We decorate interior walls for shops, schools and offices, and painting murals by hand is too slow.
We need a portable robot that stands in front of a wall and prints a picture straight onto it.

1. It prints in four colours, at 150 dots per inch or finer, from 0.3 m to 1.85 m above the floor. The ink must be dry to the touch as soon as the print is done.
2. Walls can be any length. Later we want to print walls up to 4 m high with the same base machine.
3. Output is at least 4 m² an hour.
4. Walls are not flat. The print must stay sharp where the surface wanders by up to 80 mm during a job.
5. Floors are hard but uneven, by up to 10 mm under one corner of the machine.
6. It prints to within 200 mm of a room corner, on either side.
7. The whole machine weighs no more than 90 kg. It comes apart with hand tools into pieces of at most 30 kg and 1.4 m, which two people carry up stairs.
8. It runs from an ordinary 230 V socket and draws no more than 480 W.
9. It has an emergency stop. Nothing may fall when the power goes, and nothing may restart by itself. Whoever stands at the controls must be kept away from the moving parts.
10. It works in rooms from 15 to 30 °C. Our crews refill the ink on site.
11. We expect to buy 60 machines a year. This is a premium product: print quality and easy repair matter more than price, but we won't pay for idle tooling.

## Design

## What the wall and the floor ask

The ink must dry at once, so it is UV ink with lamps beside the nozzles. Piezo heads of 185 dpi want a gap of 2 to 4 mm, while the wall wanders by 80 mm. The head therefore needs a powered axis toward the wall. One head prints a stripe of 128 × 25.4/185 = 17.6 mm. I print each band in four scans, so the machine steps 4.4 mm between scans.

The load cases are:
- 21.5 kg of moving mass on the mast, or 211 N. My estimate is about 19.5 kg; the rest is allowance.
- A carriage at 555 mm/s when the power fails.
- One wheel 10 mm off the plane of the others.
- A person leaning on the mast.

## Four choices that fix the layout

| Question | Chosen | Rejected | Why it loses |
|---|---|---|---|
| Along the wall | Own wheels | Laid rail | A 5 m wall needs four lengths of 1.4 m or less, lined up on every job |
| Up the wall | Motor rides on a rack | Belt driven from the base | The loop is over 4 m long now and about 8 m for a 4 m wall, so each height needs another belt |
| Wall gap | Move the head, about 8 kg | Move the machine | Ten times the mass, on rubber tyres |
| Uneven floor | Rocking rear axle | Four fixed wheels | One wheel hangs free, so the mast can rock during a scan: 10 mm on a 493 mm track is 38 mm toward the wall at 1.85 m |

The riding motor, brake and gearhead weigh 3.45 kg. That costs 34 N of the drive's 320 N.

## A base that steps 4.4 mm and stays put

The frame is four aluminium rails, 30 × 90 mm in section. The rear axle, motor and belt sit together on a rocker, so tilting never changes the belt's centre distance. The rocker swings 1.5° each way, which is 13 mm across the track.

One motor half step is 0.9°/(10 × 2) at the wheel. On a 75 mm radius that is 0.059 mm, under half the nozzle pitch of 0.137 mm.

The front axle is a beam on a central 20 mm kingpin. An eccentric of 8 mm throw pushes it through a link, 214 mm from the pin, for about 1.8° each way. Two acetal pads under the side rails take the mast's roll, and a disc spring of 0.8 kN keeps them in contact.

## A mast that grows

The mast is 40 × 80 mm slotted profile in lengths of 290, 1,200 and 700 mm. Each section carries its own rack and guide rail. One M8 screw closes a joint. A round pin and a diamond pin locate it. Each rail is pressed to one flank of a 20.2 mm groove, so the rails line up across joints. The top stop fits whichever section is last.

The head's centre hangs 413 mm beside the mast on the right and 489 mm on the left: 8 × 9.81 × 0.489 = 38 N m. Two size 20 blocks, 135 mm apart, take it as 284 N each at rest, and about 1,010 N each when the brake's 750 N stops the 21.5 kg. Their rating is 17.8 kN.

The head fits either end of the cross arm, turned over on the left, where a drop plate of 12 mm hangs it 188 mm lower. The ink bags then lie above the nozzles, so each has a check valve. Two laser sensors, one above and one below the nozzles, lead by 44 mm on either stroke.

## What each axis needs and gets

| Axis | Needed | Available |
|---|---|---|
| Travel | 92 kg × 9.81 × 3% × 0.075 m = 2.0 N m | 7 N m |
| Steering | Pads: 1,280 N × 0.2 × 0.15 m = 38 N m, plus about 6 N m of tyre scrub | 80 N m |
| Scan | 211 N | 1.8 × 4 × 0.95/0.0212 m = 320 N; 530 N at peak |
| Scan brake | 211 N | 4 × 4/0.0212 m = 750 N |
| Gap | Seals and cable drag, taken as 30 N | 120 N |

The travel motor stalls at about 500 N in a belt that bears 535 N, but that counts on losses in the gearbox. Without them it is 0.8 × 10/0.0143 m = 559 N, and the tension left in the slack strand comes on top. The driver's current must be set lower before release; the torque can spare it.

## Pieces for sixty machines a year

At this volume I use no moulds or castings. Every mechanical piece comes from bar, tube, plate, profile or sheet.

| Family | Material | Process | What it asks of the shape |
|---|---|---|---|
| Rails, rocker, housings, carriage and head plates | Aluminium 6061-T6 | Sawn, milled | Few set-ups, round inside corners |
| Mast, arm, posts, strut | Aluminium 6063-T6 profile | Sawn, milled, end holes in a jig | Screws into cores and slots |
| Pins, axles | C45, 11SMnPb30, shaft steel | Turned or sawn, some ground | Plain diameters and shoulders |
| Pinion | 42CrMo4 | Turned, hobbed, hardened | Straight bore with keyway |
| Hood, gussets, trays, skins | Aluminium 5052-H32 | Laser, brake | One thickness, relief at corners |
| Electrical box, door | Aluminium 5052-H32 | Laser, brake, weld, powder | Corners welded before coating |
| Decks; nozzle cover | Aluminium 5052-H32; stainless 430 | Laser | Flat |
| Guard panes | Acrylic | Laser, one hot-bent | 6 mm inside radius at the bend |
| Thrust pads; rocker guide | Acetal | Turned; milled | Plain discs; an open channel |
| Lamp sinks | Aluminium 6063-T6 | Milled, skived | Straight fins |

Motors, gearheads, guides, racks, belt, wheels, print heads, lamps and switchgear are bought.

## Power, cables and stopping

The two supplies give 240 W at 48 V and 156 W at 24 V. At 88% efficiency that is 450 W from the socket. A power cable and a CAN cable, both 7 mm, climb through an energy chain with a bend radius of 120 mm. Neighbouring plugs that carry different things are coded differently.

The stop button drops a safety relay and contactor. Drives and lamps go dead and the spring brake closes. Nothing starts until someone presses reset.

## Building and servicing

The rocker is built first with its axle and belt, then pinned to the rear rail. The frame closes around it. The cabinet is wired on the bench and screwed to the platform. It already carries the wing pane of the guard. Mast sections follow, then carriage, top stop, strut, side pane and head. On site, M8 screws join the main pieces. Four thumb screws open the ink side of the head. A syringe refills each bag through a port.

## Check against the brief

| Need | Verdict |
|---|---|
| 0.3 to 1.85 m | Met: all four colours reach 206 to 2,092 mm with the head on the right, and 459 − 188 = 271 to 2,157 mm with it on the left, turned over on the drop plate, less about 10 mm of run-up at each end |
| 150 dpi, dry at once | 185 dpi met. Drying to be tested: one lamp pass gives 7 W/(3.7 cm × 35 cm/s) = 54 mJ/cm². Ink laid in a band's last scan gets five passes, about 270 mJ/cm², once the wider lamps have gone by twice more |
| Any length; 4 m later | Length met. Height to be tested: it needs more sections and a longer chain. Some 1.9 m more mast adds 12 kg in racks and rails alone, so mass, tipping and sway have to be worked out first |
| 4 m²/h | Met without levelling: 1.55 m plus 58 mm for all colours and a lamp to pass takes 4.6 s at 350 mm/s. With 0.6 s a step that is about 4.7 m²/h. The need allows 0.0044 m × 1.55 m × 3,600 s/4 m² = 6.1 s for both, so levelling may add 0.9 s a step, to be tested |
| 80 mm wander | Partly met: 100 mm of stroke is enough on a level floor. Bumps of 10 mm, first under one front wheel and later under the other, can use up 2 × 38 = 76 mm of it, which leaves 24 mm until the frame can be levelled (next row). On slopes over 57 mm per metre the controller slows the scan below 350 mm/s |
| 10 mm floor | Missed: 13 mm of swing keeps all four wheels down, but the frame still tilts. 10 mm under a front wheel moves the head up to 24 mm along the wall and 38 mm toward or away from it at 1.85 m. Both front wheels need powered, self-locking height adjustment, led by a tilt sensor on the mast; its stroke and mass have to be worked out |
| 200 mm from corners | Right side met: about 140 mm, set by the cable loops. Left side to be tested, also for sway of the drop plate. Straight on the arm, the turned-over head would start at 459 mm; the plate hangs it 459 + 10 + 19 − 300 = 188 mm lower, so that there is run-up and a lamp passes the lower edge too |
| 90 kg | Missed: about 92 kg. Decks, box and door, with all that is welded to them, are aluminium, since they would weigh 7.7 kg in steel instead of 2.6 kg; the other 2 kg, and whatever levelling, outriggers, guards and measuring wheel add, must come out of rails and profiles. Whether these can spare that much and stay stiff has to be worked out |
| 30 kg, 1.4 m pieces | Length met at about 1.2 m. Heaviest piece, the platform, about 25.5 kg before levelling and outriggers are added, to be weighed with them |
| 480 W | Not shown: the steady 450 W rests on an assumed efficiency, and the 48 V supply can give 7.5 A for 3 s, which makes (360 + 156)/0.88 = 586 W. The drivers' current limits must keep the total under 480 W. To be tested, above all the short peaks |
| Stop, no fall, no restart | Met by the circuit and brake, but the nozzle cover's magnets need a pull test |
| Keeping people away | Missed: panes screen the cabinet side, but only up to 1.38 m, while the carriage climbs to 2.3 m, and the carriage's own side is open. The panes must be higher and the open side needs a screen, both set out by the reach distances of ISO 13857 |
| 15 to 30 °C | To be tested: I expect the lamps' heat to allow 33 °C |
| Refill on site | Met: the hatch opens by hand, and each bag's port faces it |
| Easy repair | Not shown: the print heads are screwed in from behind the nose plate, so a change of head has to be tried and timed |
| Price | Not costed |

The weak spots are my own trade-offs:
- By estimate, a push of about 50 N at 1.5 m lifts a wheel. A wider track would help but adds mass. The platform needs fold-out outriggers on both long sides; their reach and floor clearance have to be worked out for a person leaning on the mast from any side, along the wall too, and for 10 mm bumps.
- Travel has neither encoder nor brake, so a slipping tyre shows up as a seam. It needs a measuring wheel with an encoder on the floor.
- At full tilt the rocker passes only 0.3 mm under the rear deck. Tolerances can use that up, so the rocker's near end must be bevelled on top, or the deck cut out above it.

Open points, not yet in the model that follows:
- Outriggers, carriage screen, higher panes and the drivers' lower current limits: no machine is released without them.
- Levelling, measuring wheel, room above the rocker, lighter rails and profiles: a trial machine can run without them, the series can't.

design.py (build123d, millimetres) builds the pieces and their assembly, and ends with product, the parts list, where each made piece names the folder of its shop programs. Its other words: bodies: what moves as one, the first standing still; joins: how the copies of a body hold; joints: a tree, each at 0 in the pose drawn; stops: copies that meet at the end of a range; loops: pins that close a linkage; couples: gears, screws, belts and cables; rolls: how it runs on the floor; cables: drawn only; order: each copy with the way it comes from, and how far; show: about six seconds of the product at work; along: threaded on before the wire is fixed; yearly: how many are made in a year; spec: the ratings, loads, sizes and flows of such a product; drives: what moves each axis; tools: tool points with their payload; unit: two parts of one bought reducer or screw. Part 1 of 6:

FILE: design.py
"""X runs along the wall, y toward it, z up; mast and cabinet meet at x = 0."""
import math
from functools import cache

from build123d import *


X, Y, Z = Vector(1, 0, 0), Vector(0, 1, 0), Vector(0, 0, 1)
ORIGIN = (0, 0, 0)
CUT = Mode.SUBTRACT


def grid(xs, ys, zs):
    """Every point with one of these x, y and z."""
    xs, ys, zs = (v if isinstance(v, (list, tuple, range)) else [v] for v in (xs, ys, zs))
    return [Vector(x, y, z) for x in xs for y in ys for z in zs]


def about(middle, span):
    return middle - span / 2, middle + span / 2


def shifted(points, by):
    return [p + by for p in points]


# Threads (ISO 261), clearance holes (ISO 273) and screw heads
PITCH = {3: 0.5, 4: 0.7, 5: 0.8, 6: 1, 8: 1.25, 10: 1.5}
TAP_DRILL = {3: 2.5, 4: 3.3, 5: 4.2, 6: 5, 8: 6.8, 10: 8.5}
CLEAR = {3: 3.4, 4: 4.5, 5: 5.5, 6: 6.6, 8: 9}
CLOSE = {6: 6.2, 8: 8.4}
COUNTERBORE = {3: 6, 4: 8, 5: 9.5, 6: 11, 8: 14}
SOCKET_HEAD = {3: (5.5, 2.5), 4: (7, 3), 5: (8.5, 4), 6: (10, 5), 8: (13, 6)}  # ISO 4762: diameter, key
BUTTON_HEAD = {3: (5.7, 2), 4: (7.6, 2.5), 5: (9.5, 3), 6: (10.5, 4), 8: (14, 5)}  # ISO 7380: diameter, key
NUT = {3: (5.5, 2.4), 4: (7, 3.2), 5: (8, 4.7)}  # ISO 4032: across flats, height
LOCK_WASHER = {5: (5.3, 9, 0.6), 6: (6.4, 10, 0.7), 8: (8.4, 13, 0.8)}  # ribbed: bore, outside, thickness
LEAD_IN, TIGHT, BEARING_TIGHT = 0.5, 0.03, 0.02  # what a seat is under the pin or bush, or the ball bearing, pressed into it

# Slotted profiles, 40 mm grid, slot 8
CELL, CORNER_R, CORE_D = 40, 3, 6.8
SLOT_W, SLOT_LIP, SLOT_DEEP, SLOT_ROOM = 8, 4.5, 12.2, 17
PIN_INSET, PIN_CORE, PIN_D, PIN_L = 5, 5.6, 6, 20
PROFILE_SEAT = 15.5  # depth of a cross screw's head, under the slot's floor

# Platform
BASE_X, BASE_Y, BASE_Z = (-405, 300), 170, (50, 140)
DECK_Z, RAIL_T, DECK_T = BASE_Z[1], 30, 2
INNER_Y = BASE_Y - RAIL_T
END_X = (-388, 283)
CORNER_Z, PIVOT_CORNER_Z = (62, 120), (62, 96)  # beside the rocker pin the upper screw sits lower
BAR_X, BAR = (-84, 96), 20  # cross bars under the decks
BAR_Z = DECK_Z - BAR / 2
DECK_SCREW_Y = (-65, 65)
FRONT_DECK_END, FRONT_DECK_Y, REAR_DECK_START, DECK_WAIST = -68, 148, 84, 131
POCKET_Z, POCKET_H, POCKET_DEEP = 86, 52, 20  # lightening pockets
GROMMET_AT, GROMMET_HOLE = Vector(140, 108, DECK_Z), 24
BUFFER_AT, BUFFER_D, BUFFER_H, BUFFER_ROOM = Vector(-206, 157, DECK_Z), 25, 25, 32  # each takes the 3.4 J of an overrun in 9 mm
FRAME_EARTH_AT = Vector(-200, -INNER_Y, 110)
WHEEL_D, WHEEL_W, RIM_D = 150, 45, 136
FRONT_X, REAR_X, AXLE_Z = -287, 235, WHEEL_D / 2
TRACK_MID, OVER_WHEELS = 36, 538
HUB_OUTLINE = [(22, 0), (22, 2), (21, 3), (14, 3), (14, 4), (13, 5)]
WHEEL_Y = about(TRACK_MID, OVER_WHEELS)
PIVOT_TIGHT, PIVOT_PLAY, END_PLAY, PIVOT_THREAD = 0.04, 0.03, 0.1, 17  # kingpin and rocker pin

# Steering: an eccentric pushes the near end of a beam axle through the link
BEAM, BEAM_W, BEAM_L = 30, 40, 411
DISC_SPRING = dict(outside=40, bore=20.4, t=1, free=2.3, fitted=1.8)  # DIN 2093 C 40: 0.8 kN as fitted
SHIM_T = 1
KINGPIN = dict(d=20, root=24, collar=2, air=0.5, through=BEAM, wall=1.5, bush=11.5, flange=30, end=SHIM_T + DISC_SPRING["fitted"])  # with its two bushes
# The disc spring presses the beam's pads under both side rails, so these and not the kingpin take the mast's roll
PAD_D, PAD_H, PAD_SUNK = 20, 7, 3
PAD_AT = grid(FRONT_X, about(0, BASE_Y + INNER_Y), AXLE_Z + BEAM / 2)
KINGPIN_BLOCK_Z = (94, 119)
KINGPIN_SCREWS = grid(BASE_X[0], about(TRACK_MID, 60), sum(KINGPIN_BLOCK_Z) / 2)
STUB_D, STUB_ROOT, STUB_COLLAR, STUB_L, STUB_THREAD, COLLAR_D = 15, 25, 3, 63, 14, 20
STUB_TIGHT, STUB_SLIP = STUB_D + 0.04, STUB_D - 0.01
LINK_Y, LINK_T, LINK_W, LINK_EYE = -178, 10, 36, 54
EYE_D, EYE_W, EYE_BALL = 35, 11, 26  # self-aligning bearing 1202
CRANK_L = EYE_W + 1.5
ECCENTRIC_X, ECCENTRIC_Z, THROW = -138, 90, 8
ECCENTRIC_D, ECCENTRIC_BUSH, ECCENTRIC_L, ECCENTRIC_HUB = 30, 36, 43, 11.8
ECCENTRIC_RUN, ECCENTRIC_RIM, ECCENTRIC_BORE, ECCENTRIC_BACK = ECCENTRIC_D - 0.05, 38, 20, 8
HUB_MID = ECCENTRIC_BACK + ECCENTRIC_HUB / 2
CRANK_AT = Vector(ECCENTRIC_X, LINK_Y, ECCENTRIC_Z + THROW)
LINK_END = Vector(FRONT_X, LINK_Y, AXLE_Z)
LINK_GUIDE, LINK_SLOT, LINK_TAIL = Vector(-376, -BASE_Y, 84), (32, 19), 4  # the guide screw stands clear of the near tyre at full lock
BRIDGE_T, BRIDGE_WEB, BRIDGE_W, BRIDGE_GAP, BRIDGE_Z = 20, 5, 76, 44, (-40, 22.5)
# A pin in the eccentric's hub meets the bridge at both ends of the swing, and faces the home sensor at straight ahead
ECCENTRIC_RANGE, STEER_PIN_L, STEER_PIN_SUNK, STEER_SENSOR_R, STEER_SENSOR_GAP = (-57, 72), 28, 12, 31, 0.9
BRIDGE_SCREWS = grid(about(ECCENTRIC_X, 60), BRIDGE_T - INNER_Y, ECCENTRIC_Z)
STEER_PILOT, STEER_SQUARE, STEER_SHAFT = 22, 20, 8  # 42 mm planetary gearhead

# Rocker with the travel drive
ROCKER_W, ROCKER_Y, ROCKER_Z = 65, (-130, 139), (108, 133)
ROCKER_X = about(REAR_X, ROCKER_W)
PIVOT = Vector(BASE_X[1] - RAIL_T, 125, sum(ROCKER_Z) / 2)  # the centre of mass lies between the lines from here to the front tyres
ROCKER_PIN = dict(d=16, root=22, collar=1.5, air=0, through=ROCKER_W, wall=1, bush=12, flange=24, end=END_PLAY)
LEVEL_RANGE, LEVEL_PIN_D, LEVEL_PIN_L, LEVEL_PIN_SUNK = 1.5, 10, 24, 15  # the pin ends the swing in a slot of the U guide
LEVEL_PIN_AT = Vector(REAR_X, ROCKER_Y[0], PIVOT.Z)
LEVEL_SLOT = (LEVEL_PIN_D + 4, 23.9)
GUIDE_TONGUE, GUIDE_T, GUIDE_FLOOR = 20, 22, 8
GUIDE_SCREWS = grid(about(REAR_X, 40), GUIDE_T - INNER_Y, 118)
AXLE_D, SLEEVE_D, SLEEVE_WALL, AXLE_SLOT = 20, 25, 2, (28, 42)
BEARING_D, BEARING_W, BEARING_FLOAT = 42, 12, 1  # 6004; the near one locates the axle, the far one floats
HOUSING_Y, HOUSING_T, HOUSING_H, HOUSING_PITCH, HOUSING_EDGE = (-66, 128), (20, 30), 60, 53, 10
HOUSING_TOP = ROCKER_Z[0] - AXLE_Z
HOUSING_HOLES = grid(about(0, HOUSING_PITCH), 0, (-18, 6))
HOUSING_SCREWS = grid(about(REAR_X, HOUSING_PITCH), (HOUSING_Y[0] + HOUSING_T[0] - HOUSING_EDGE, HOUSING_Y[1] - HOUSING_T[1] + HOUSING_EDGE), ROCKER_Z[1])
MOTOR_PLATE_HOLES, HOUSING_REACH = grid((-60, -40), 0, (-6, 14)), 68  # between the belt's strands, where a key reaches them
BELT_SLIDE = (8, 2)  # the motor plate goes in so far to take the belt, and out so far to tension it
MOTOR_PLATE_T, RETAINER_T = 10, 3
BELT_PITCH, BELT_TEETH, BELT_W, BELT_SPAN = 5, 70, 25, 106.5  # HTD 5M
PULLEY_TEETH, PULLEY_Y, PULLEY_L, PULLEY_HUB = (18, 36), -79, 38, 8
BELT_SLOPE, TRAVEL_MOTOR_L = 5, 121
TRAVEL_MOTOR = Vector(REAR_X - BELT_SPAN * math.cos(math.radians(BELT_SLOPE)), HOUSING_Y[0], AXLE_Z + BELT_SPAN * math.sin(math.radians(BELT_SLOPE)))
TENSION_AT = Vector(177, HOUSING_Y[0] - MOTOR_PLATE_T / 2, 120)
KEY_W, KEY_L, KEY_DEEP = 6, 22, 3.5  # DIN 6885
KEY_Y = (WHEEL_Y[0] + WHEEL_W / 2, PULLEY_Y - PULLEY_L / 2, WHEEL_Y[1] - WHEEL_W / 2)
GEAR_D, GEAR_PILOT, GEAR_SQUARE, GEAR_SHAFT = 56, 32, 31, 12  # 56 mm planetary gearheads of travel and scan
NEMA23, NEMA23_SQUARE, NEMA23_PILOT = 56.4, 47.14, 38.1
NEMA17, NEMA17_SQUARE, NEMA17_PILOT = 42.3, 31, 22

# Cabinet frame
POST_H, POST_Y = 680, BASE_Y - CELL / 2
CABINET_TOP = DECK_Z + POST_H
CABINET_CORES = about(CELL, CELL)
CROSS_Z, CROSS_L = (195, CABINET_TOP - CELL / 2), 2 * (BASE_Y - CELL)
BRACE_T, BRACE_R, BRACE_Z, BRACE_RISE, BRACE_TAB, BRACE_HOLE = 5, 7, 500, 250, 50, 160
GUSSET, GUSSET_T, GUSSET_R, GUSSET_W, GUSSET_HOLES = 160, 3, 4, 38, (40, 100)
GUSSETS = [(0, -1, -1), (2 * CELL, 1, -1), (2 * CELL, 1, 1)]  # post face, way along x, side
CLAMP_OUT, CLAMP_Y, CLAMP_REACH = 186, BASE_Y - RAIL_T / 2, 45
CLAMP_HOLES = grid((-14, 8), (-10, 10), 2)
CAP_T, FASCIA_T = 3, 1

# Electrical box, about the middle of its lower back edge
BOX_AT = Vector(2 * CELL, 0, 520)
BOX_DEEP, BOX_H, SHEET, SHEET_R = 173, 300, 1.5, 1.5
DOOR_X = (176, 203)
HINGE_AT, HINGE_L = grid(172.8, -BASE_Y - 3, (78, 222)), 52
LATCH_AT, KEEPER_X, KEEPER_LEG = Vector(DOOR_X[1], 140, BOX_H / 2), 165, 17
SEAL_X, SEAL_T, SEAL_SQUEEZE = (168, 184), 2, 1.2  # the door's seal fills the gap and laps under the box's walls
RESET_AT = Vector(DOOR_X[1], -110, 250)
STOP_AT, FAN_AT, INLET_AT = (Vector(x, -BASE_Y, z) for x, z in ((59, 221), (116, 103), (45, 80)))
EARTH_AT = Vector(133, -BASE_Y, 192)
BOX_STUD, DOOR_STUD, STUD_L = Vector(155, SHEET - BASE_Y, 280), Vector(DOOR_X[1] - SHEET, -150, 165), 10  # for the door's earth strap
FAN_SQUARE = 71.5
FAN_SCREWS = grid(about(FAN_AT.X, FAN_SQUARE), -BASE_Y, about(FAN_AT.Z, FAN_SQUARE))
INLET_SCREWS = [INLET_AT + Vector(s * 12, 0, s * 15) for s in (-1, 1)]
SWITCH_AT, BUS_AT, POWER_AT = (Vector(x, y, BOX_H) for x, y in ((46, -53), (104, 45), (35, 60)))
MOTOR_SOCKETS = grid((90, 120, 60), GROMMET_AT.Y, 0)  # steering, travel and the steering's home sensor
BOX_SCREWS = grid(SHEET, (-POST_Y, POST_Y), (40, 265))
DIN_Z, DIN_Y, DIN_W, DIN_H = (86, 232), (-126, 130), 35, 7.5  # EN 60715 rails
DIN_HOLES = (DIN_Y[0] + 6, DIN_Y[1] - 6)
# Rail, y and size; the supplies have 40 mm of air above, 20 below and 15 at each side
DIN_UNITS = {"Drive supply": (0, -81, (63, 125, 113)), "Logic supply": (0, -14, (40, 125, 113)), "Travel driver": (0, 38, (34, 118, 76)), "Steering driver": (0, 72, (26, 96, 62)),
             "Braking chopper": (0, 104, (26, 85, 70)), "Breaker": (1, -95, (36, 85, 70)), "Contactor": (1, -4, (45, 78, 80)), "Terminal row": (1, 57, (72, 54, 42)),
             "Safety relay": (1, 106, (22, 98, 110))}
DIN_SCREWS = grid(0, DIN_HOLES, DIN_Z)

# Mast: parking profile, lower mast, extension
MAST_X, MAST_Y = -CELL / 2, BASE_Y
MAST_Z = (DECK_Z, 430, 1630, 2330)
TRACK_Z = (DECK_Z + 10, *MAST_Z[1:])  # where racks and rails begin and end
NEAR_SLOT, FAR_SLOT = about(MAST_Y, CELL)
MAST_CLAMP_Z = (412, 560, 740)  # the lowest lies over the parked carriage
FOOT_W, FOOT_Y, FOOT_H = 70, (BASE_Y, BASE_Y + 35), 25  # a block under the mast's overhang, screwed to the rail from the wall side
FOOT_SCREWS = grid(about(MAST_X, 44), FOOT_Y[1], DECK_Z - FOOT_H / 2)
WINDOW_W, WINDOW_Z = 20, (20, 100)  # room for a joint's central screw and a ball-end key at 20 degrees
MAST_PINS = grid(PIN_INSET - CELL / 2, about(0, 2 * (CELL - PIN_INSET)), 0)  # both on the rack's side: a section fits one way only
DIAMOND_D, DIAMOND_LAND, DIAMOND_WAIST = 5.98, 1, 4.4  # the far pin locates a joint; the near one is relieved toward it and only stops the twist
RACK, MODULE, HELIX, PRESSURE = 24, 2, 19.528, 20
RACK_PITCH = math.pi * MODULE / math.cos(math.radians(HELIX))
RACK_SCREW_Z = [200, 400, *range(530, 1600, 200), *range(1730, 2300, 180)]
GUIDE_RAIL = dict(width=20, height=17.5, pitch=60, hole=6, head=9.5, sink=8.5)  # size 20
GUIDE_BLOCK = dict(width=44, length=77, top=30, gap=4.6, along=36, across=32, m=5, deep=6)
GUIDE_SCREW_Z = [*range(170, 430, 60), *range(460, 1630, 60), *range(1650, 2330, 60)]
RAIL_SEAT = (GUIDE_RAIL["width"] + 0.2, 2)  # a groove; its flank on the rack's side, milled true to the pins, lines the rails up across the joints
RAIL_Y = MAST_Y + CELL - RAIL_SEAT[1]
TOP_STOP_Y, TOP_STOP_H, TOP_STOP_RISE, TOP_STOP_SEAT = (-20, 88), 26, 12, 8  # goes on whichever section is the last
CLIP_Z = (1214, 1449)

# Strut and guard
FORK_H, FORK_CHEEK, STRUT_L, STRUT_EYE = 30, 6, 1040, 35
FORK_FLOOR, FORK_TOP = 8, FORK_H + 12
STRUT_FOOT = Vector(CELL / 2, -POST_Y, CABINET_TOP)
STRUT_SPAN = FORK_H + STRUT_L + STRUT_EYE
STRUT_LEAN = math.degrees(math.asin((NEAR_SLOT + POST_Y) / STRUT_SPAN))
STRUT = Pos(STRUT_FOOT + FORK_H * Z) * Rot(-STRUT_LEAN, 0, 0)
STRUT_WAY = Plane(STRUT).z_dir
PANE_T, PANE_R, PANE_H = 4, 6, 558
SIDE_PANE_SCREWS = [*grid(0, (-90, 90), CROSS_Z[1]), (STRUT * Pos(-CELL / 2, 0, 55)).position]
TAB_T, (TAB_BOLT, TAB_SCREW) = 2, grid(0, (104, NEAR_SLOT), 1350)
WING_X, WING_L, WING_SPLAY, WING_H, WING_SHOULDER = 228, 330, 4, 525, 165
WING_SCREWS = grid(CABINET_CORES, BASE_Y, 765)
WING_BOLT = Vector(190, BASE_Y, 765)
ANGLE_T, ANGLE_R, ANGLE_W, ANGLE_LEGS, ANGLE_BOLT_X, ANGLE_Z = 3, 3, 40, (45, 30), 32, (1030, 1290)  # tie the wing pane to the mast
ANGLE_AT = grid(0, BASE_Y + PANE_T, ANGLE_Z)

# Carriage; heights from the underside of its hood
CARRIAGE_AT = Vector(0, 0, 1737)
HOOD_X, HOOD_Y, HOOD_H = (-245, -48), 80, 229
PLATE_T, PLATE_END = 12, 28
PLATE_Y = (RAIL_Y + GUIDE_BLOCK["top"], RAIL_Y + GUIDE_BLOCK["top"] + PLATE_T)
TOP_BUFFER_AT = Vector(0, sum(PLATE_Y) / 2 - MAST_Y, TOP_STOP_RISE)
BLOCK_Z = (48, 183)
BLOCK_SCREWS = [p for z in BLOCK_Z for p in grid(about(MAST_X, GUIDE_BLOCK["across"]), PLATE_Y[1], about(z, GUIDE_BLOCK["along"]))]
PINION_TEETH, PINION_W, BACKLASH = 20, 26, 0.15
PINION_KEY = (4, GEAR_SHAFT / 2 + 1.8)  # DIN 6885 keyway
PINION_R = PINION_TEETH * RACK_PITCH / (2 * math.pi)
SCAN_X, SCAN_Z, SCAN_RATIO = -CELL - RACK + MODULE - PINION_R, 190, 4
PINION_TURN = math.degrees(((CARRIAGE_AT.Z + SCAN_Z - TRACK_Z[2]) % RACK_PITCH - RACK_PITCH / 2) / PINION_R)
FLANGE_Y, GEAR_BLOCK_X = (166, 176), -126
GEAR_BLOCK_Z = about(SCAN_Z, 36)
GEARHEAD_L, MOTOR_L, BRAKE_L, ENCODER_L = 87, 120, 40, 25
MOTOR_Y = FLANGE_Y[0] - GEARHEAD_L
COVER_Y, COVER_W, COVER_H, COVER_RISE = (-143, -29), 60, 70, 2
COVER_AT = Vector(SCAN_X, COVER_Y[0], SCAN_Z + COVER_RISE)
COVER_L = COVER_Y[1] - COVER_Y[0]
COVER_SCREW_Y, END_SCREW_Y, MOTOR_PLUG_Y, MOTOR_PLUG_PITCH = COVER_L - 6, 9, 30, 25
DSUB_CUT, DSUB_SHELL, JACK_POST_H = (20, 11), (16.9, 8.3), 5  # DE-9, IEC 60807-3
RACK_NOTCH = (-68, 174)  # corner of the opening that the rack runs through
HOOD_SCREW_X, HOOD_SCREW_Y, HOOD_SCREW_Z = (-225, -100), sum(PLATE_Y) / 2, (30, 205)
STOP_BAR_AT, STOP_BAR_W, STOP_BAR_H = Vector(BUFFER_AT.X, PLATE_Y[0], SHEET), 30, 25
STOP_BAR_HOLES = grid(about(0, 16), 0, 8)  # low, since the buffer prises the bar about its upper edge
PLATE_SCREWS = grid(GEAR_BLOCK_X, PLATE_Y[0], GEAR_BLOCK_Z) + shifted(STOP_BAR_HOLES, STOP_BAR_AT)
HOME_X, HOME_Y, HOME_T = (-185, HOOD_X[1]), (125, 236), 10
HOME_SCREWS = grid((-170, -85), 200, 0)
TIE_SCREWS = (grid(-118, HOOD_Y, (146, 213)), grid((-145, -70), 112, 0))  # in the front and the floor; they hold the wiring's tie mounts
HOOD_SLIT_AT = Vector(-126, HOOD_Y, 13)
SENSOR_AT = Vector(-120, 155, 0)
PANEL_X, PANEL_Z, PANEL_T = (-193, -133), (18, 190), 2
PANEL_SOCKETS = [Vector(x, HOOD_Y - PANEL_T, z) for x, z in ((-175, 93), (-149, 96), (-153, 137), (-147, 162))]
LAN_AT = Vector(-172, HOOD_Y - PANEL_T, 53)
USB_AT, LAMP_AT, WIFI_AT = (Vector(x, HOOD_Y, z) for x, z in ((-124, 50), (-99, 13), (-81, 74)))
COMPUTER_AT, CONVERTER_AT = Vector(-185, PLATE_Y[0], 72), Vector(-102, PLATE_Y[0], 70)  # the computer's ports face up
COMPUTER_PORTS, PORT_MOUTH, PORT_H = (-18, 0, 18), 43, 16
COMPUTER_HOLES = grid((-39, 19), about(0, 49), 0)
CONVERTER_SIZE, CONVERTER_HOLES = (64, 80), grid(about(0, 54), about(0, 70), 0)
CONVERTER_PLUGS = {"bus": (-25, 14), "supply": (-10, 32), "scan supply": (11, 32), "scan bus": (26, 22), "head bus": (26, 4.5), "head supply": (24, -10), "lamp supply": (24, -22),
                   "computer": (-25, -12), "home sensor": (-10, -33), "power lamp": (8, -33)}
BOARD_T, SPACER_L = 1.6, 6
OUTLET_AT, OUTLET = Vector(-90, PLATE_Y[0], 17), (36, 12)  # the head's cables leave here
ARM_X, ARM_Y, ARM_Z = (-442, 338), PLATE_Y[1] + CELL / 2, 148
ARM_SCREWS = grid((-225, 17), PLATE_Y[0], about(ARM_Z, CELL))
ARM_PINS = grid(0, PLATE_Y[1] + PIN_INSET, about(ARM_Z, 2 * (CELL - PIN_INSET)))
DROP, DROP_T = 188, 12  # the plate on the arm's left end hangs the turned-over head so much lower
DROP_SCREW = Vector(ARM_X[0] - DROP_T, ARM_Y, ARM_Z - CELL / 2)
DROP_PINS = shifted(ARM_PINS, Vector(ARM_X[0] - DROP_T, 0, -DROP))
ARM_CLIP, ARM_STRAP = grid((258, -243), ARM_Y, ARM_Z - CELL)

# Energy chain
CHAIN_PITCH, CHAIN_W, CHAIN_H, CHAIN_SWING = 18, 36, 15, 30
CHAIN_START = Vector(-26, 118.5, 1586)
CHAIN_DOWN, CHAIN_BEND, CHAIN_UP = 26, 20, 44  # links in the fixed strand, the loop and the moving strand
CHAIN_LINKS = CHAIN_DOWN + CHAIN_BEND + CHAIN_UP
CHAIN_HOLE_X, CHAIN_HOLE_Z = (-8, 8), 15
ANCHOR_T, ANCHOR_SCREW = 4, Vector(MAST_X, MAST_Y - CELL, 1614)
BRACKET_T, BRACKET_R, BRACKET_Z = 3, 4, (108, 196)
BRACKET_SCREWS = grid(SCAN_X + COVER_W / 2, (-110, -95), 182)

# Head, about its lower left rear corner
HEAD_AT = Vector(355, 100, 1676)
HEAD_W, HEAD_L, HEAD_H, FRAME_T, NOSE_T, BACK_T = 76, 500, 168, 8, 10, 2
FRAME_X, FRAME_Y = (SHEET, HEAD_W - SHEET), (BACK_T, HEAD_L - NOSE_T)
CHASSIS_X = SHEET + FRAME_T
EDGE_Z = (FRAME_T / 2, HEAD_H - FRAME_T / 2)
CHASSIS_SCREW_Y, SKIN_SCREW_Y, END_SCREW_X = (40, 305, 395), (20, 290, 420), (15, 62)
HATCH_Y, RIGHT_SCREW_Y = 252, 240  # the right skin ends here, and the ink hatch begins
SPINE_X, SPINE, SPINE_END = 11, 25, 386
SPINE_SCREWS = grid(26, (46, 206, 366), HEAD_H + SPINE)
GAP_RAIL = dict(width=15, height=10, pitch=40, hole=3.5, head=6, sink=4.5)  # miniature 15
GAP_BLOCK = dict(width=32, length=42, top=16, gap=4, along=20, across=25, m=3, deep=4)
GAP_RAIL_AT, GAP_RAIL_L, GAP_STROKE = Vector(SPINE_X, 6, 185.5), 360, 100
GAP_RAIL_SCREWS = grid(SPINE_X, range(26, 366, GAP_RAIL["pitch"]), GAP_RAIL_AT.Z)
GAP_BLOCK_Y = (180, 226)
HANGER_X = (ARM_X[1] - HEAD_AT.X, SPINE_X - GAP_BLOCK["top"])
GAP_BLOCK_SCREWS = [p for y in GAP_BLOCK_Y for p in grid(HANGER_X[0], about(y, GAP_BLOCK["along"]), about(GAP_RAIL_AT.Z, GAP_BLOCK["across"]))]
HANGER_SLOT = (PIN_D + 0.05, PIN_D + 2)  # for the upper of the arm's pins, which only stops the head from turning
HEAD_SCREW = CARRIAGE_AT + Vector(ARM_X[1], ARM_Y, ARM_Z + CELL / 2) - HEAD_AT
HEAD_SOCKETS, HEAD_SUPPLIES = grid(23, 0, (140, 76)), grid((19, 40), 0, 38)
VENT_HOLES = grid((54, 60, 66), 0, range(34, 156, 6))
SIGHT_AT = Vector(0, 474, 143)

# Inside the head
MID_X, SCREW_Z = 42, 136
TONGUE_Y, TONGUE_Z = (228, 238), (132, 154)
TONGUE_SCREWS = grid(HANGER_X[0], sum(TONGUE_Y) / 2, (137, 149))
NUT_SCREWS = [Vector(MID_X + x, TONGUE_Y[1], SCREW_Z + z) for x, z in ((8, 0), (0, 8), (-8, 0), (0, -8))]
GAP_MOTOR_Y = 158
GAP_MOTOR_SCREWS = grid(about(MID_X, NEMA17_SQUARE), GAP_MOTOR_Y + FRAME_T, about(SCREW_Z, NEMA17_SQUARE))
MOUNT_SCREWS = grid(SHEET, GAP_MOTOR_Y + FRAME_T / 2, about(SCREW_Z, 20))
HOME_SWITCH = Vector(CHASSIS_X, 298.5, 140)
MAIN_AT, MAIN_SIZE = Vector(CHASSIS_X + SPACER_L, 145, 65), (200, 86)
MAIN_HOLES = grid((-95, 22), about(0, 76), 0)
MAIN_PLUGS = {"supply": (-90, -22), "lamp supply": (-90, -6), "bus": (-90, 8), "data": (-90, 25), "gap motor": (-52, 37), "upper laser": (-22, 37), "lower laser": (-8, 37),
              "home switch": (6, 37), "upper lamp": (-78, -37), "lower lamp": (-66, -37), "fan": (-12, -37), "lower lamp fan": (-2, -37), "upper lamp fan": (8, -37)}
STACK_PLUG_X, DRIVER_PLUGS = 32, (-17.5, 17.5)
DRIVER_SIZE, DRIVER_HOLES, STACK = (60, 20), grid(about(0, 51), 0, 0), 10
DRIVER_SPOTS = grid(68, (-31.5, -10.5, 10.5, 31.5), 0)  # on the main board
HEAD_FAN_AT, HEAD_FAN_SQUARE = Vector(48, 100, FRAME_T), 32
HEAD_FAN_SCREWS = grid(about(HEAD_FAN_AT.X, HEAD_FAN_SQUARE), about(HEAD_FAN_AT.Y, HEAD_FAN_SQUARE), FRAME_T)
# Each bag lies flat, 10 to 50 mm under its own nozzles, which draw the ink up; with the head turned over, a check valve holds the ink back
TRAY_SIZE, TRAY_PITCH, TRAY_RIM, TRAY_BACK = (64, 152), 21, 8, 20
TRAY_AT = grid(CHASSIS_X + TRAY_SIZE[0] / 2, 334, [FRAME_T + 0.5 + k * TRAY_PITCH for k in range(4)])
TRAY_HOLES = grid(-TRAY_SIZE[0] / 2, about(0, 132), 14)
TRAY_LID_AT = TRAY_AT[-1] + TRAY_PITCH * Z
TRAY_SCREWS = [at + hole for at in [*TRAY_AT, TRAY_LID_AT] for hole in TRAY_HOLES]
BAG_SIZE, BAG_SHIFT = (59, 148, 19), 0.8
SPOUT, SPOUT_L, PORT_L = Vector(14, BAG_SIZE[1] / 2, 12), 16, 12
VALVE_D, VALVE_L = 8, 4
NOZZLE_Z, UV_Z, LASER_Z, EAR_PITCH = (63, 76, 89, 102), (44, 121), (146, 19), 47  # a sensor and a lamp lead the nozzles either way
NOZZLE_BACK = 0.5  # the nose stands proud of the nozzles
NOZZLE_MID = Vector(MID_X, HEAD_L, sum(NOZZLE_Z) / 4)
LID_SIZE, LID_T, LID_AT, MAGNET_D, MAGNET_H, MAGNET_PITCH = (56, 56), 2, Vector(MID_X, 440, HEAD_H), 6, 3, 36
NOSE_MAGNETS, ROOF_MAGNETS = (shifted(grid(about(0, MAGNET_PITCH), 0, 0), at) for at in (NOZZLE_MID, LID_AT))
LASER_BACK, SWATH = 8, 128 * 25.4 / 185  # the sensor's setback; the stripe that a scan prints
LED_SIZE, LED_PAD, LED_PITCH, LED_LEAD = (37, 14), 0.5, 28, Vector(-16, 5, 0)  # the lead leaves beside the fins
LEAD_HOLE, LEAD_BUSH = 5, (4, 5.2)
# Each lamp's fan takes room air through the ink hatch and blows it along the sink's fins; it leaves by the openings of the left skin
SINK_W, SINK_H, SINK_BASE, SINK_SEAT = 60, 25, 11, 8
FIN_X, FIN_T, FIN_H, FIN_PITCH, FIN_COUNT = (-13, 19.5), 0.6, 30, 2, 13
SINK_END_HOLES = grid(SINK_W / 2, about(0, 16), SINK_BASE / 2)
LAMP_FAN, LAMP_FAN_T, LAMP_FAN_SQUARE, LAMP_FAN_HOLE = 30, 10, 24, 2.4
LAMP_FAN_AIR, LAMP_FAN_SHIFT = 0.5, 1  # off the sink's base, and away from the laser sensor
FAN_PLATE_X, FAN_PLATE_T, FAN_PLATE_RIM = MID_X + SINK_W / 2, 2, 2
LAMP_FANS = grid(FAN_PLATE_X, FRAME_Y[1] - SINK_BASE - LAMP_FAN_AIR - LAMP_FAN / 2, (UV_Z[0] + LAMP_FAN_SHIFT, UV_Z[1] - LAMP_FAN_SHIFT))
LAMP_FAN_SCREWS = [p for at in LAMP_FANS for p in grid(at.X, about(at.Y, LAMP_FAN_SQUARE), about(at.Z, LAMP_FAN_SQUARE))]
FAN_PLATE_SCREWS = [Vector(FAN_PLATE_X, FRAME_Y[1] - p.Z, z + p.Y) for z in UV_Z for p in SINK_END_HOLES]
GRILLE_D, GRILLE_HUB, GRILLE_SPOKE = 28, 15, 4
AIR_INLET, AIR_INLET_Y = (41, 32), 468


# Features
HOLE_TABLE = []  # the drilled, tapped and reamed holes of the pieces built so far


def facing(at, way, x_dir=None):
    """A plane at a point, with its normal along way."""
    return Plane(Vector(at), x_dir=x_dir or (Y if abs(way.X) > 0.9 else X), z_dir=way)


def on(at, way, x_dir=None):
    return facing(at, way, x_dir).location


def block(xs, ys, zs, mode=Mode.ADD):
    with Locations(Vector(sum(xs), sum(ys), sum(zs)) / 2):
        Box(*(abs(b - a) for a, b in (xs, ys, zs)), mode=mode)


def rods(points, way, d, length, mode=Mode.ADD):
    with Locations(*[on(p, way) for p in points]):
        Cylinder(d / 2, length, align=(Align.CENTER, Align.CENTER, Align.MIN), mode=mode)


def disc(d, zs, mode=Mode.ADD):
    """A cylinder on the z axis."""
    rods([min(zs) * Z], Z, d, abs(zs[1] - zs[0]), mode)


def pad(at, way, size, r, depth, mode=Mode.ADD):
    """A rectangle with round corners, extruded along way."""
    with BuildSketch(facing(at, way), mode=Mode.PRIVATE) as shape:
        RectangleRounded(*size, r) if 2 * r < min(size) else SlotOverall(max(size), min(size), rotation=90 * (size[1] > size[0]))
    extrude(shape.sketch, depth, dir=way, mode=mode)


def hexagon(flats, zs, mode=Mode.ADD):
    with BuildSketch(Plane.XY.offset(min(zs)), mode=Mode.PRIVATE) as shape:
        RegularPolygon(flats / 2, 6, major_radius=False)
    extrude(shape.sketch, abs(zs[1] - zs[0]), mode=mode)


def outline(plane, corners):
    """A sketch through corners (u, v) or (u, v, radius)."""
    with BuildSketch(plane, mode=Mode.PRIVATE) as shape:
        Polygon(*[c[:2] for c in corners], align=None)
        for u, v, r in (c for c in corners if len(c) == 3):
            fillet(shape.vertices().sort_by_distance((u, v, 0))[0], r)
    return shape.sketch


def turned(corners, mode=Mode.ADD):
    """Revolves corners (radius, z) about z."""
    revolve(outline(Plane.XZ, corners), Axis.Z, mode=mode)


def drill(points, way, d, depth, kind="drill"):
    """Through holes; kind "flat" gives a flat floor."""
    rods(points, way, d, depth, CUT)
    HOLE_TABLE.extend(dict(kind=kind, at=Vector(p), way=way, d=d, depth=depth, through=kind == "drill") for p in points)


def counterbore(points, way, m, depth, head):
    drill(points, way, CLEAR[m], depth)
    drill(points, way, COUNTERBORE[m], head, "flat")


def tap(points, way, m, depth, through=False, pitch=None):
    """Tapped holes; blind ones are drilled three pitches deeper."""
    rods(points, way, m, depth, CUT)
    if not through:
        rods(points, way, TAP_DRILL[m], depth + 3 * PITCH[m], CUT)
    HOLE_TABLE.extend(dict(kind="tap", at=Vector(p), way=way, d=m, depth=depth, through=through, pitch=pitch) for p in points)


def ream_pilot(d):
    return round(d) - (0.2 if d < 13 else 0.5)


def seat(points, way, d, depth, through=False, pilot=0):
    """Reamed or bored H7 holes with a lead-in; the drill goes deeper than the reamer by pilot."""
    rods(points, way, d, depth, CUT)
    if pilot:
        rods(points, way, ream_pilot(d), depth + pilot, CUT)
    with Locations(*[on(p, way) for p in points]):
        Cone(d / 2 + LEAD_IN, d / 2, LEAD_IN, align=(Align.CENTER, Align.CENTER, Align.MIN), mode=CUT)
    HOLE_TABLE.extend(dict(kind="seat", at=Vector(p), way=way, d=d, depth=depth, through=through) for p in points)


def flange(a, b, out, up, leg, t=SHEET, r=SHEET_R, wider=0):
    """A right-angled flange on the edge a-b of a sheet's outer face; leg is its outer height."""
    a, b = Vector(a), Vector(b)
    along, across = (b - a).normalized(), Plane(a, x_dir=out, z_dir=out.cross(up))
    with BuildSketch(across, mode=Mode.PRIVATE) as section:
        with Locations((0, r + t)):
            Circle(r + t)
            Circle(r, mode=CUT)
        Rectangle(r + t, r + t, align=Align.MIN, mode=Mode.INTERSECT)
        with Locations((r, r + t)):
            Rectangle(t, leg - r - t, align=Align.MIN)
    extrude(section.sketch, (b - a).length, dir=along)
    if wider:  # beyond the corner relief the wall widens to close the corner
        wall = outline(Plane(a - along * wider, x_dir=out, z_dir=across.z_dir), [(r, r + 2 * t), (r + t, r + 2 * t), (r + t, leg), (r, leg)])
        extrude(wall, (b - a).length + 2 * wider, dir=along)


def tray(at, up, size, legs):
    """A sheet with four flanges, about the middle of its outer face."""
    plane, edge = facing(at, up), SHEET + SHEET_R
    u, v = size[0] / 2 - edge, size[1] / 2 - edge
    corners = [(u, -v), (u, v), (-u, v), (-u, -v)]
    extrude(outline(plane, corners), SHEET, dir=up)
    for a, b, out, leg in zip(corners, corners[1:] + corners, (plane.x_dir, plane.y_dir, -plane.x_dir, -plane.y_dir), legs):
        flange(plane.from_local_coords(a), plane.from_local_coords(b), out, up, leg, wider=SHEET_R - 0.3)


def profile_section(cells, plane=Plane.XY):
    """The slotted section, one or two cells long."""
    half, lip, room = cells * CELL / 2, SLOT_W / 2, SLOT_ROOM / 2
    cores = [CELL * k + CELL / 2 - half for k in range(cells)]
    side = [(lip, -1), (lip, SLOT_LIP), (room, SLOT_LIP), (room, 7.5), (lip, SLOT_DEEP)]
    mouths = [Location((x, -s * CELL / 2), 90 - 90 * s) for x in cores for s in (1, -1)] + [Location((s * half, 0), 90 * s) for s in (1, -1)]
    with BuildSketch(plane, mode=Mode.PRIVATE) as section:
        RectangleRounded(2 * half, CELL, CORNER_R)
        with Locations(*mouths):
            Polygon(*side, *[(-u, v) for u, v in side[::-1]], align=None, mode=CUT)
        with Locations(*[(x, 0) for x in {0, *cores}]):
            Circle(CORE_D / 2, mode=CUT)
        with GridLocations(2 * (half - PIN_INSET), CELL - 2 * PIN_INSET, 2, 2):
            Circle(PIN_CORE / 2, mode=CUT)
        if cells == 2:
            with GridLocations(0, 24, 1, 2):
                RectangleRounded(17, 11, 2, mode=CUT)
    return section.sketch


def pivot_length(pin):
    """How far a pivot pin stands out: its collar, two bush flanges, the piece that turns on it and the room at both ends."""
    return pin["collar"] + pin["air"] + 2 * pin["wall"] + pin["through"] + pin["end"]


def corner_holes(end, side, y):
    return grid(END_X[end], side * y, PIVOT_CORNER_Z if (end, side) == (1, 1) else CORNER_Z)


def gusset_holes(side, which):
    """The dowels (0) or screws (1) of the gussets' feet on one side."""
    return [Vector(x + way * GUSSET_HOLES[which], s * POST_Y, DECK_Z) for x, way, s in GUSSETS if s == side]


def clamp_places(side):
    return [Location((x + way * CLAMP_OUT, s * CLAMP_Y, DECK_Z), 90 + 90 * way) for x, way, s in GUSSETS if s == side]


def placed(place, points):
    return [(place * Pos(p)).position for p in points]


def chain_angles(rolled=0):
    """Each link's angle from hanging straight down, after the loop has rolled on by so many links."""
    return [0] * (CHAIN_DOWN + rolled) + [180 * k / (CHAIN_BEND + 1) for k in range(1, CHAIN_BEND + 1)] + [180] * (CHAIN_UP - rolled)


CHAIN_PINS = [CHAIN_START]
for angle in chain_angles():
    CHAIN_PINS.append(CHAIN_PINS[-1] - CHAIN_PITCH * Z.rotate(Axis.X, -angle))
CHAIN_END = CHAIN_PINS[-1] - CARRIAGE_AT
BRACKET_Y = CHAIN_END.Y - CHAIN_H / 2 - BRACKET_T


# Platform
def side_rail(side, pockets):
    """What both side rails have."""
    outer, inner, inward = side * BASE_Y, side * INNER_Y, -side * Y
    block(BASE_X, (outer, inner), BASE_Z)
    pad((FRONT_X, outer, BASE_Z[0]), inward, (BEAM_W + 20, 2 * (AXLE_Z - BASE_Z[0] + PAD_H - PAD_SUNK) + BEAM), 6.5, RAIL_T, CUT)
    pad((REAR_X, outer, AXLE_Z), inward, AXLE_SLOT, AXLE_SLOT[0] / 2, RAIL_T, CUT)
    for x0, x1 in pockets:
        pad(((x0 + x1) / 2, inner, POCKET_Z), -inward, (x1 - x0, POCKET_H), 8, POCKET_DEEP, CUT)
    counterbore(corner_holes(0, side, BASE_Y) + corner_holes(1, side, BASE_Y), inward, 8, RAIL_T, 8)
    seat(gusset_holes(side, 0), -Z, 8 - TIGHT, 14)
    tap(gusset_holes(side, 1), -Z, 8, 16)
    tap([p for at in clamp_places(side) for p in placed(at, shifted(CLAMP_HOLES, -2 * Z))], -Z, 4, 8)


def make_near_rail():
    with BuildPart() as rail:
        side_rail(-1, [(-90, 195)])
        seat([(ECCENTRIC_X, -INNER_Y, ECCENTRIC_Z)], -Y, ECCENTRIC_BUSH - TIGHT, RAIL_T, through=True)
        tap(shifted(BRIDGE_SCREWS, -BRIDGE_T * Y) + shifted(GUIDE_SCREWS, -GUIDE_T * Y), -Y, 5, 12)
        seat(grid(BAR_X, -INNER_Y, BAR_Z), -Y, PIN_D - TIGHT, PIN_L / 2, pilot=1)
        tap([LINK_GUIDE], Y, 6, 12)
        tap([FRAME_EARTH_AT], -Y, 4, 10)
        drill([(BASE_X[0] + 6, -BASE_Y, 72)], Y, 4, 8, "flat")  # takes the anodiser's rack
    return rail.part


def make_far_rail():
    with BuildPart() as rail:
        side_rail(1, [(-250, -40), (0, 195)])
        counterbore(grid(BAR_X, BASE_Y, BAR_Z), -Y, 6, RAIL_T, 7)
        tap([BUFFER_AT], -Z, 6, 12)
        tap(shifted(FOOT_SCREWS, (FOOT_Y[0] - FOOT_Y[1]) * Y), -Y, 8, 22)
    return rail.part


def end_rail(end):
    inward = (X, -X)[end]
    inner = BASE_X[end] + inward.X * RAIL_T
    block((BASE_X[end], inner), (-INNER_Y, INNER_Y), BASE_Z)
    pad((inner, -58, POCKET_Z), -inward, (100, POCKET_H), 8, POCKET_DEEP, CUT)
    for side in (-1, 1):
        tap(corner_holes(end, side, INNER_Y), -side * Y, 8, 20)
    tap(grid(END_X[end], DECK_SCREW_Y, DECK_Z), -Z, 5, 10)


def make_front_rail():
    with BuildPart() as rail:
        end_rail(0)
        counterbore(KINGPIN_SCREWS, X, 8, RAIL_T, 8)
    return rail.part


def make_rear_rail():
    with BuildPart() as rail:
        end_rail(1)
        seat([PIVOT], X, ROCKER_PIN["d"], ROCKER_PIN["root"] + 1, pilot=1)
    return rail.part


@cache
def make_deck_bar():
    with BuildPart() as bar:
        Box(BAR, 2 * INNER_Y, BAR)
        seat([-INNER_Y * Y], Y, PIN_D + 0.02, PIN_L / 2 + 1)
        tap([INNER_Y * Y], -Y, 6, 14)
        tap(grid(0, DECK_SCREW_Y, BAR / 2), -Z, 5, 10)
    return bar.part


def make_front_deck():
    clamp, toe = -CLAMP_OUT - 26, -GUSSET - 2
    with BuildPart() as deck:
        extrude(outline(Plane.XY, [(BASE_X[0], -FRONT_DECK_Y, 2), (clamp, -FRONT_DECK_Y, 2), (clamp, 1 - INNER_Y, 1), (toe, 1 - INNER_Y, 2), (toe, -DECK_WAIST, 1),
                                   (FRONT_DECK_END, -DECK_WAIST, 2), (FRONT_DECK_END, FRONT_DECK_Y, 2), (BASE_X[0], FRONT_DECK_Y, 2)]), DECK_T, dir=Z)
        rods(grid((END_X[0], BAR_X[0]), DECK_SCREW_Y, 0), Z, CLEAR[5], DECK_T, CUT)
        rods([BUFFER_AT - DECK_Z * Z], Z, BUFFER_ROOM, DECK_T, CUT)
    return deck.part


def make_rear_deck():
    toe = 2 * CELL + GUSSET + 2
    side = [(REAR_DECK_START, -DECK_WAIST, 2), (toe, -DECK_WAIST, 1), (toe, 0.5 - INNER_Y, 2), (BASE_X[1], 0.5 - INNER_Y, 2)]
    with BuildPart() as deck:
        extrude(outline(Plane.XY, side + [(x, -y, r) for x, y, r in side[::-1]]), DECK_T, dir=Z)
        rods(grid((END_X[1], BAR_X[1]), DECK_SCREW_Y, 0), Z, CLEAR[5], DECK_T, CUT)
        rods([GROMMET_AT - DECK_Z * Z], Z, GROMMET_HOLE, DECK_T, CUT)
    return deck.part


# Steering
def make_kingpin_block():
    root = BASE_X[0] + RAIL_T
    with BuildPart() as part:
        block((root, FRONT_X + 22), about(TRACK_MID, 80), KINGPIN_BLOCK_Z)
        tap(shifted(KINGPIN_SCREWS, RAIL_T * X), X, 8, 20)
        seat([(FRONT_X, TRACK_MID, KINGPIN_BLOCK_Z[0])], Z, KINGPIN["d"], KINGPIN_BLOCK_Z[1] - KINGPIN_BLOCK_Z[0], through=True)
    return part.part


def pivot_pin(size):
    tight, run, collar, root, end = (size["d"] + PIVOT_TIGHT) / 2, (size["d"] - PIVOT_PLAY) / 2, size["flange"] / 2, -size["root"], pivot_length(size)
    with BuildPart() as pin:
        turned([(0, root), (tight - LEAD_IN, root), (tight, root + 1), (tight, 0), (collar, 0), (collar, size["collar"]), (run, size["collar"]),
                (run, end - LEAD_IN), (run - LEAD_IN, end), (0, end)])
        tap([end * Z], -Z, 8, PIVOT_THREAD)
    return pin.part


def make_kingpin():
    return pivot_pin(KINGPIN)


def make_steering_beam():
    with BuildPart() as beam:
        Box(BEAM_W, BEAM_L, BEAM)
        seat([BEAM / 2 * Z], -Z, KINGPIN["d"] + 2 * KINGPIN["wall"], BEAM, through=True)
        for side in (-1, 1):
            seat([side * BEAM_L / 2 * Y], -side * Y, STUB_D, STUB_ROOT + 2)
        seat(shifted(PAD_AT, -Vector(FRONT_X, TRACK_MID, AXLE_Z)), -Z, PAD_D, PAD_SUNK)
    return beam.part

@cache
def make_thrust_pad():
    r = (PAD_D + 2 * PIVOT_TIGHT) / 2
    with BuildPart() as part:
        turned([(0, 0), (r, 0), (r, PAD_H - LEAD_IN), (r - LEAD_IN, PAD_H), (0, PAD_H)])
    return part.part


@cache
def make_stub_axle():
    tight, slip, collar = STUB_TIGHT / 2, STUB_SLIP / 2, COLLAR_D / 2
    with BuildPart() as stub:
        turned([(0, -STUB_ROOT), (tight - LEAD_IN, -STUB_ROOT), (tight, 1 - STUB_ROOT), (tight, 0), (collar, 0), (collar, STUB_COLLAR), (slip, STUB_COLLAR),
                (slip, STUB_L - LEAD_IN), (slip - LEAD_IN, STUB_L), (0, STUB_L)])
        tap([STUB_L * Z], -Z, 6, STUB_THREAD)
    return stub.part


def make_steering_link():
    axle, guide = LINK_END - CRANK_AT, LINK_GUIDE - CRANK_AT
    with BuildPart() as link:
        with BuildSketch(Plane.XZ.offset(-LINK_T / 2)) as shape:
            with Locations((0, 0), (axle.X, axle.Z)):
                Circle(LINK_EYE / 2)
            SlotCenterPoint((axle.X / 2, axle.Z / 2), (0, 0), LINK_W)
            SlotCenterPoint(((axle.X + guide.X - LINK_TAIL) / 2, (axle.Z + guide.Z) / 2), (guide.X - LINK_TAIL, guide.Z), LINK_W - 2)
            fillet([v for edge in shape.edges().filter_by(GeomType.LINE) for v in edge.vertices() if v.X > guide.X], 8)
            with Locations((guide.X, guide.Z)):
                SlotOverall(*LINK_SLOT, mode=CUT)
        extrude(amount=LINK_T)
        seat(shifted([Vector(), axle], -LINK_T / 2 * Y), Y, EYE_D - BEARING_TIGHT, LINK_T, through=True)
    return link.part


def make_eccentric():
    run, rim = ECCENTRIC_RUN / 2, ECCENTRIC_RIM / 2
    with BuildPart() as eccentric:
        turned([(0, 0), (rim - LEAD_IN, 0), (rim, LEAD_IN), (rim, ECCENTRIC_HUB), (run, ECCENTRIC_HUB),
                (run, ECCENTRIC_L - LEAD_IN), (run - LEAD_IN, ECCENTRIC_L), (0, ECCENTRIC_L)])
        seat([ORIGIN], Z, STEER_SHAFT, ECCENTRIC_BORE, pilot=1)
        tap([(0, THROW, ECCENTRIC_L)], -Z, 6, 13)
        tap([(0, rim, ECCENTRIC_HUB / 2)], -Y, 5, 16, through=True)
        seat([(0, -rim, ECCENTRIC_HUB / 2)], Y, PIN_D - TIGHT, STEER_PIN_SUNK)
    return eccentric.part


def make_crank_pin():
    slip, collar, shoulder = STUB_SLIP / 2, COLLAR_D / 2, CRANK_L - EYE_W
    with BuildPart() as pin:
        turned([(0, 0), (collar, 0), (collar, shoulder), (slip, shoulder), (slip, CRANK_L - LEAD_IN), (slip - LEAD_IN, CRANK_L), (0, CRANK_L)])
        drill([CRANK_L * Z], -Z, CLOSE[6], CRANK_L)
    return pin.part


def make_motor_bridge():
    def stop_face(angle):
        """Where the pin's flank lies at this end of the swing, from the channel outward."""
        side, swing = math.copysign(1, -angle), math.radians(abs(angle))
        return [(side * x, (PIN_D / 2 - x * math.cos(swing)) / math.sin(swing)) for x in (BRIDGE_GAP / 2, BRIDGE_W / 2)]

    right, left = (stop_face(angle) for angle in ECCENTRIC_RANGE)
    low, top = BRIDGE_Z
    with BuildPart() as bridge:
        block(about(0, BRIDGE_W), (-BRIDGE_T, 0), BRIDGE_Z)
        channel = outline(Plane.XZ.offset(BRIDGE_WEB), [(BRIDGE_GAP / 2, top), *right, (BRIDGE_W / 2, low), (-BRIDGE_W / 2, low), *left[::-1], (-BRIDGE_GAP / 2, top)])
        extrude(channel, BRIDGE_T, dir=-Y, mode=CUT)
        seat([-BRIDGE_WEB * Y], Y, STEER_PILOT, BRIDGE_WEB, through=True)
        drill(grid(about(0, STEER_SQUARE), -BRIDGE_WEB, about(0, STEER_SQUARE)), Y, CLEAR[3], BRIDGE_WEB)
        drill([(0, -BRIDGE_WEB, -STEER_SENSOR_R)], Y, CLOSE[8], BRIDGE_WEB)
        drill([(p.X - ECCENTRIC_X, -BRIDGE_T, 0) for p in BRIDGE_SCREWS], Y, CLEAR[5], BRIDGE_T)
    return bridge.part


# Rocker
def make_rocker():
    neck, shoulder = about(REAR_X, GUIDE_TONGUE - 0.1), ROCKER_Y[0] + 20
    with BuildPart() as rocker:
        extrude(outline(Plane.XY.offset(ROCKER_Z[0]), [(neck[0], ROCKER_Y[0]), (neck[1], ROCKER_Y[0]), (neck[1], shoulder, 6.5), (ROCKER_X[1], shoulder), (ROCKER_X[1], ROCKER_Y[1]),
                                                       (ROCKER_X[0], ROCKER_Y[1]), (ROCKER_X[0], shoulder), (neck[0], shoulder, 6.5)]), ROCKER_Z[1] - ROCKER_Z[0], dir=Z)
        seat([(ROCKER_X[1], PIVOT.Y, PIVOT.Z)], -X, ROCKER_PIN["d"] + 2 * ROCKER_PIN["wall"], ROCKER_W, through=True)
        counterbore(HOUSING_SCREWS, -Z, 6, ROCKER_Z[1] - ROCKER_Z[0], 7)
        seat([LEVEL_PIN_AT], Y, LEVEL_PIN_D - TIGHT, LEVEL_PIN_SUNK)
    return rocker.part


def make_rocker_pin():
    return pivot_pin(ROCKER_PIN)


def make_u_guide():
    with BuildPart() as guide:
        block(about(0, 56), (0, GUIDE_T), about(0, 40))
        block(about(0, GUIDE_TONGUE), (GUIDE_FLOOR, GUIDE_T), about(0, 40), CUT)
        pad((PIVOT.Z - GUIDE_SCREWS[0].Z) * Z, Y, LEVEL_SLOT, LEVEL_PIN_D, GUIDE_FLOOR, CUT)
        counterbore([(p.X - REAR_X, GUIDE_T, 0) for p in GUIDE_SCREWS], -Y, 5, GUIDE_T, 6)
    return guide.part


def axle_housing(thick, reach):
    """What both housings have."""
    block((-reach, ROCKER_W / 2), (0, thick), (HOUSING_TOP - HOUSING_H, HOUSING_TOP))
    drill([ORIGIN], Y, BEARING_D - 5, thick)
    tap(grid(about(0, HOUSING_PITCH), thick - HOUSING_EDGE, HOUSING_TOP), -Z, 6, 14)


def make_motor_housing():
    with BuildPart() as housing:
        axle_housing(HOUSING_T[0], HOUSING_REACH)
        seat([ORIGIN], Y, BEARING_D - BEARING_TIGHT, BEARING_W)
        tap(MOTOR_PLATE_HOLES, Y, 5, 12)
    return housing.part


def make_bearing_housing():
    with BuildPart() as housing:
        axle_housing(HOUSING_T[1], ROCKER_W / 2)
        seat([ORIGIN], Y, BEARING_D, BEARING_W + 2 * BEARING_FLOAT)
        tap(HOUSING_HOLES, Y, 5, 12)
    return housing.part


def make_bearing_retainer():
    with BuildPart() as retainer:
        pad(ORIGIN, Y, (ROCKER_W + 2, 54), 4, RETAINER_T)
        rods([ORIGIN], Y, BEARING_D - 5, RETAINER_T, CUT)
        rods(HOUSING_HOLES, Y, CLEAR[5], RETAINER_T, CUT)
    return retainer.part


def make_motor_plate():
    axle = Vector(REAR_X, HOUSING_Y[0], AXLE_Z)
    motor, ear = TRAVEL_MOTOR - axle, TENSION_AT - axle
    slide, middle = sum(BELT_SLIDE), (BELT_SLIDE[1] - BELT_SLIDE[0]) / 2 * X
    with BuildPart() as plate:
        extrude(outline(Plane.XZ, [(motor.X - 30, -27, 6), (25, -27, 3), (25, 30, 3), (ear.X + 16, 30, 6.5), (ear.X + 16, 52, 2), (ear.X, 52, 2), (ear.X, 34, 6.5),
                                   (motor.X - 30, 34, 6)]), MOTOR_PLATE_T, dir=-Y)
        pad(middle, -Y, (BEARING_D - 1, BEARING_D - 7), BEARING_D, MOTOR_PLATE_T, CUT)
        for hole in MOTOR_PLATE_HOLES:
            pad(hole + middle, -Y, (CLEAR[5] + slide, CLEAR[5]), CLEAR[5], MOTOR_PLATE_T, CUT)
        seat([motor], -Y, GEAR_PILOT, MOTOR_PLATE_T, through=True)
        drill(grid(about(motor.X, GEAR_SQUARE), 0, about(motor.Z, GEAR_SQUARE)), -Y, CLEAR[5], MOTOR_PLATE_T)
        tap([ear], X, 5, 16, through=True)
    return plate.part


def make_drive_axle():
    half = OVER_WHEELS / 2 - 0.5  # short, so that the end screws squeeze wheels, sleeves, pulley and bearings
    with BuildPart() as axle:
        rods([-half * Y], Y, AXLE_D, 2 * half)
        for y in KEY_Y:
            pad((0, y - TRACK_MID, AXLE_D / 2), -Z, (KEY_W, KEY_L), KEY_W, KEY_DEEP, CUT)
        for side in (-1, 1):
            tap([side * half * Y], -side * Y, 8, 18)
    return axle.part


def axle_sleeve(length):
    with BuildPart() as sleeve:
        disc(SLEEVE_D, (0, length))
        disc(SLEEVE_D - 2 * SLEEVE_WALL, (0, length), CUT)
    return sleeve.part
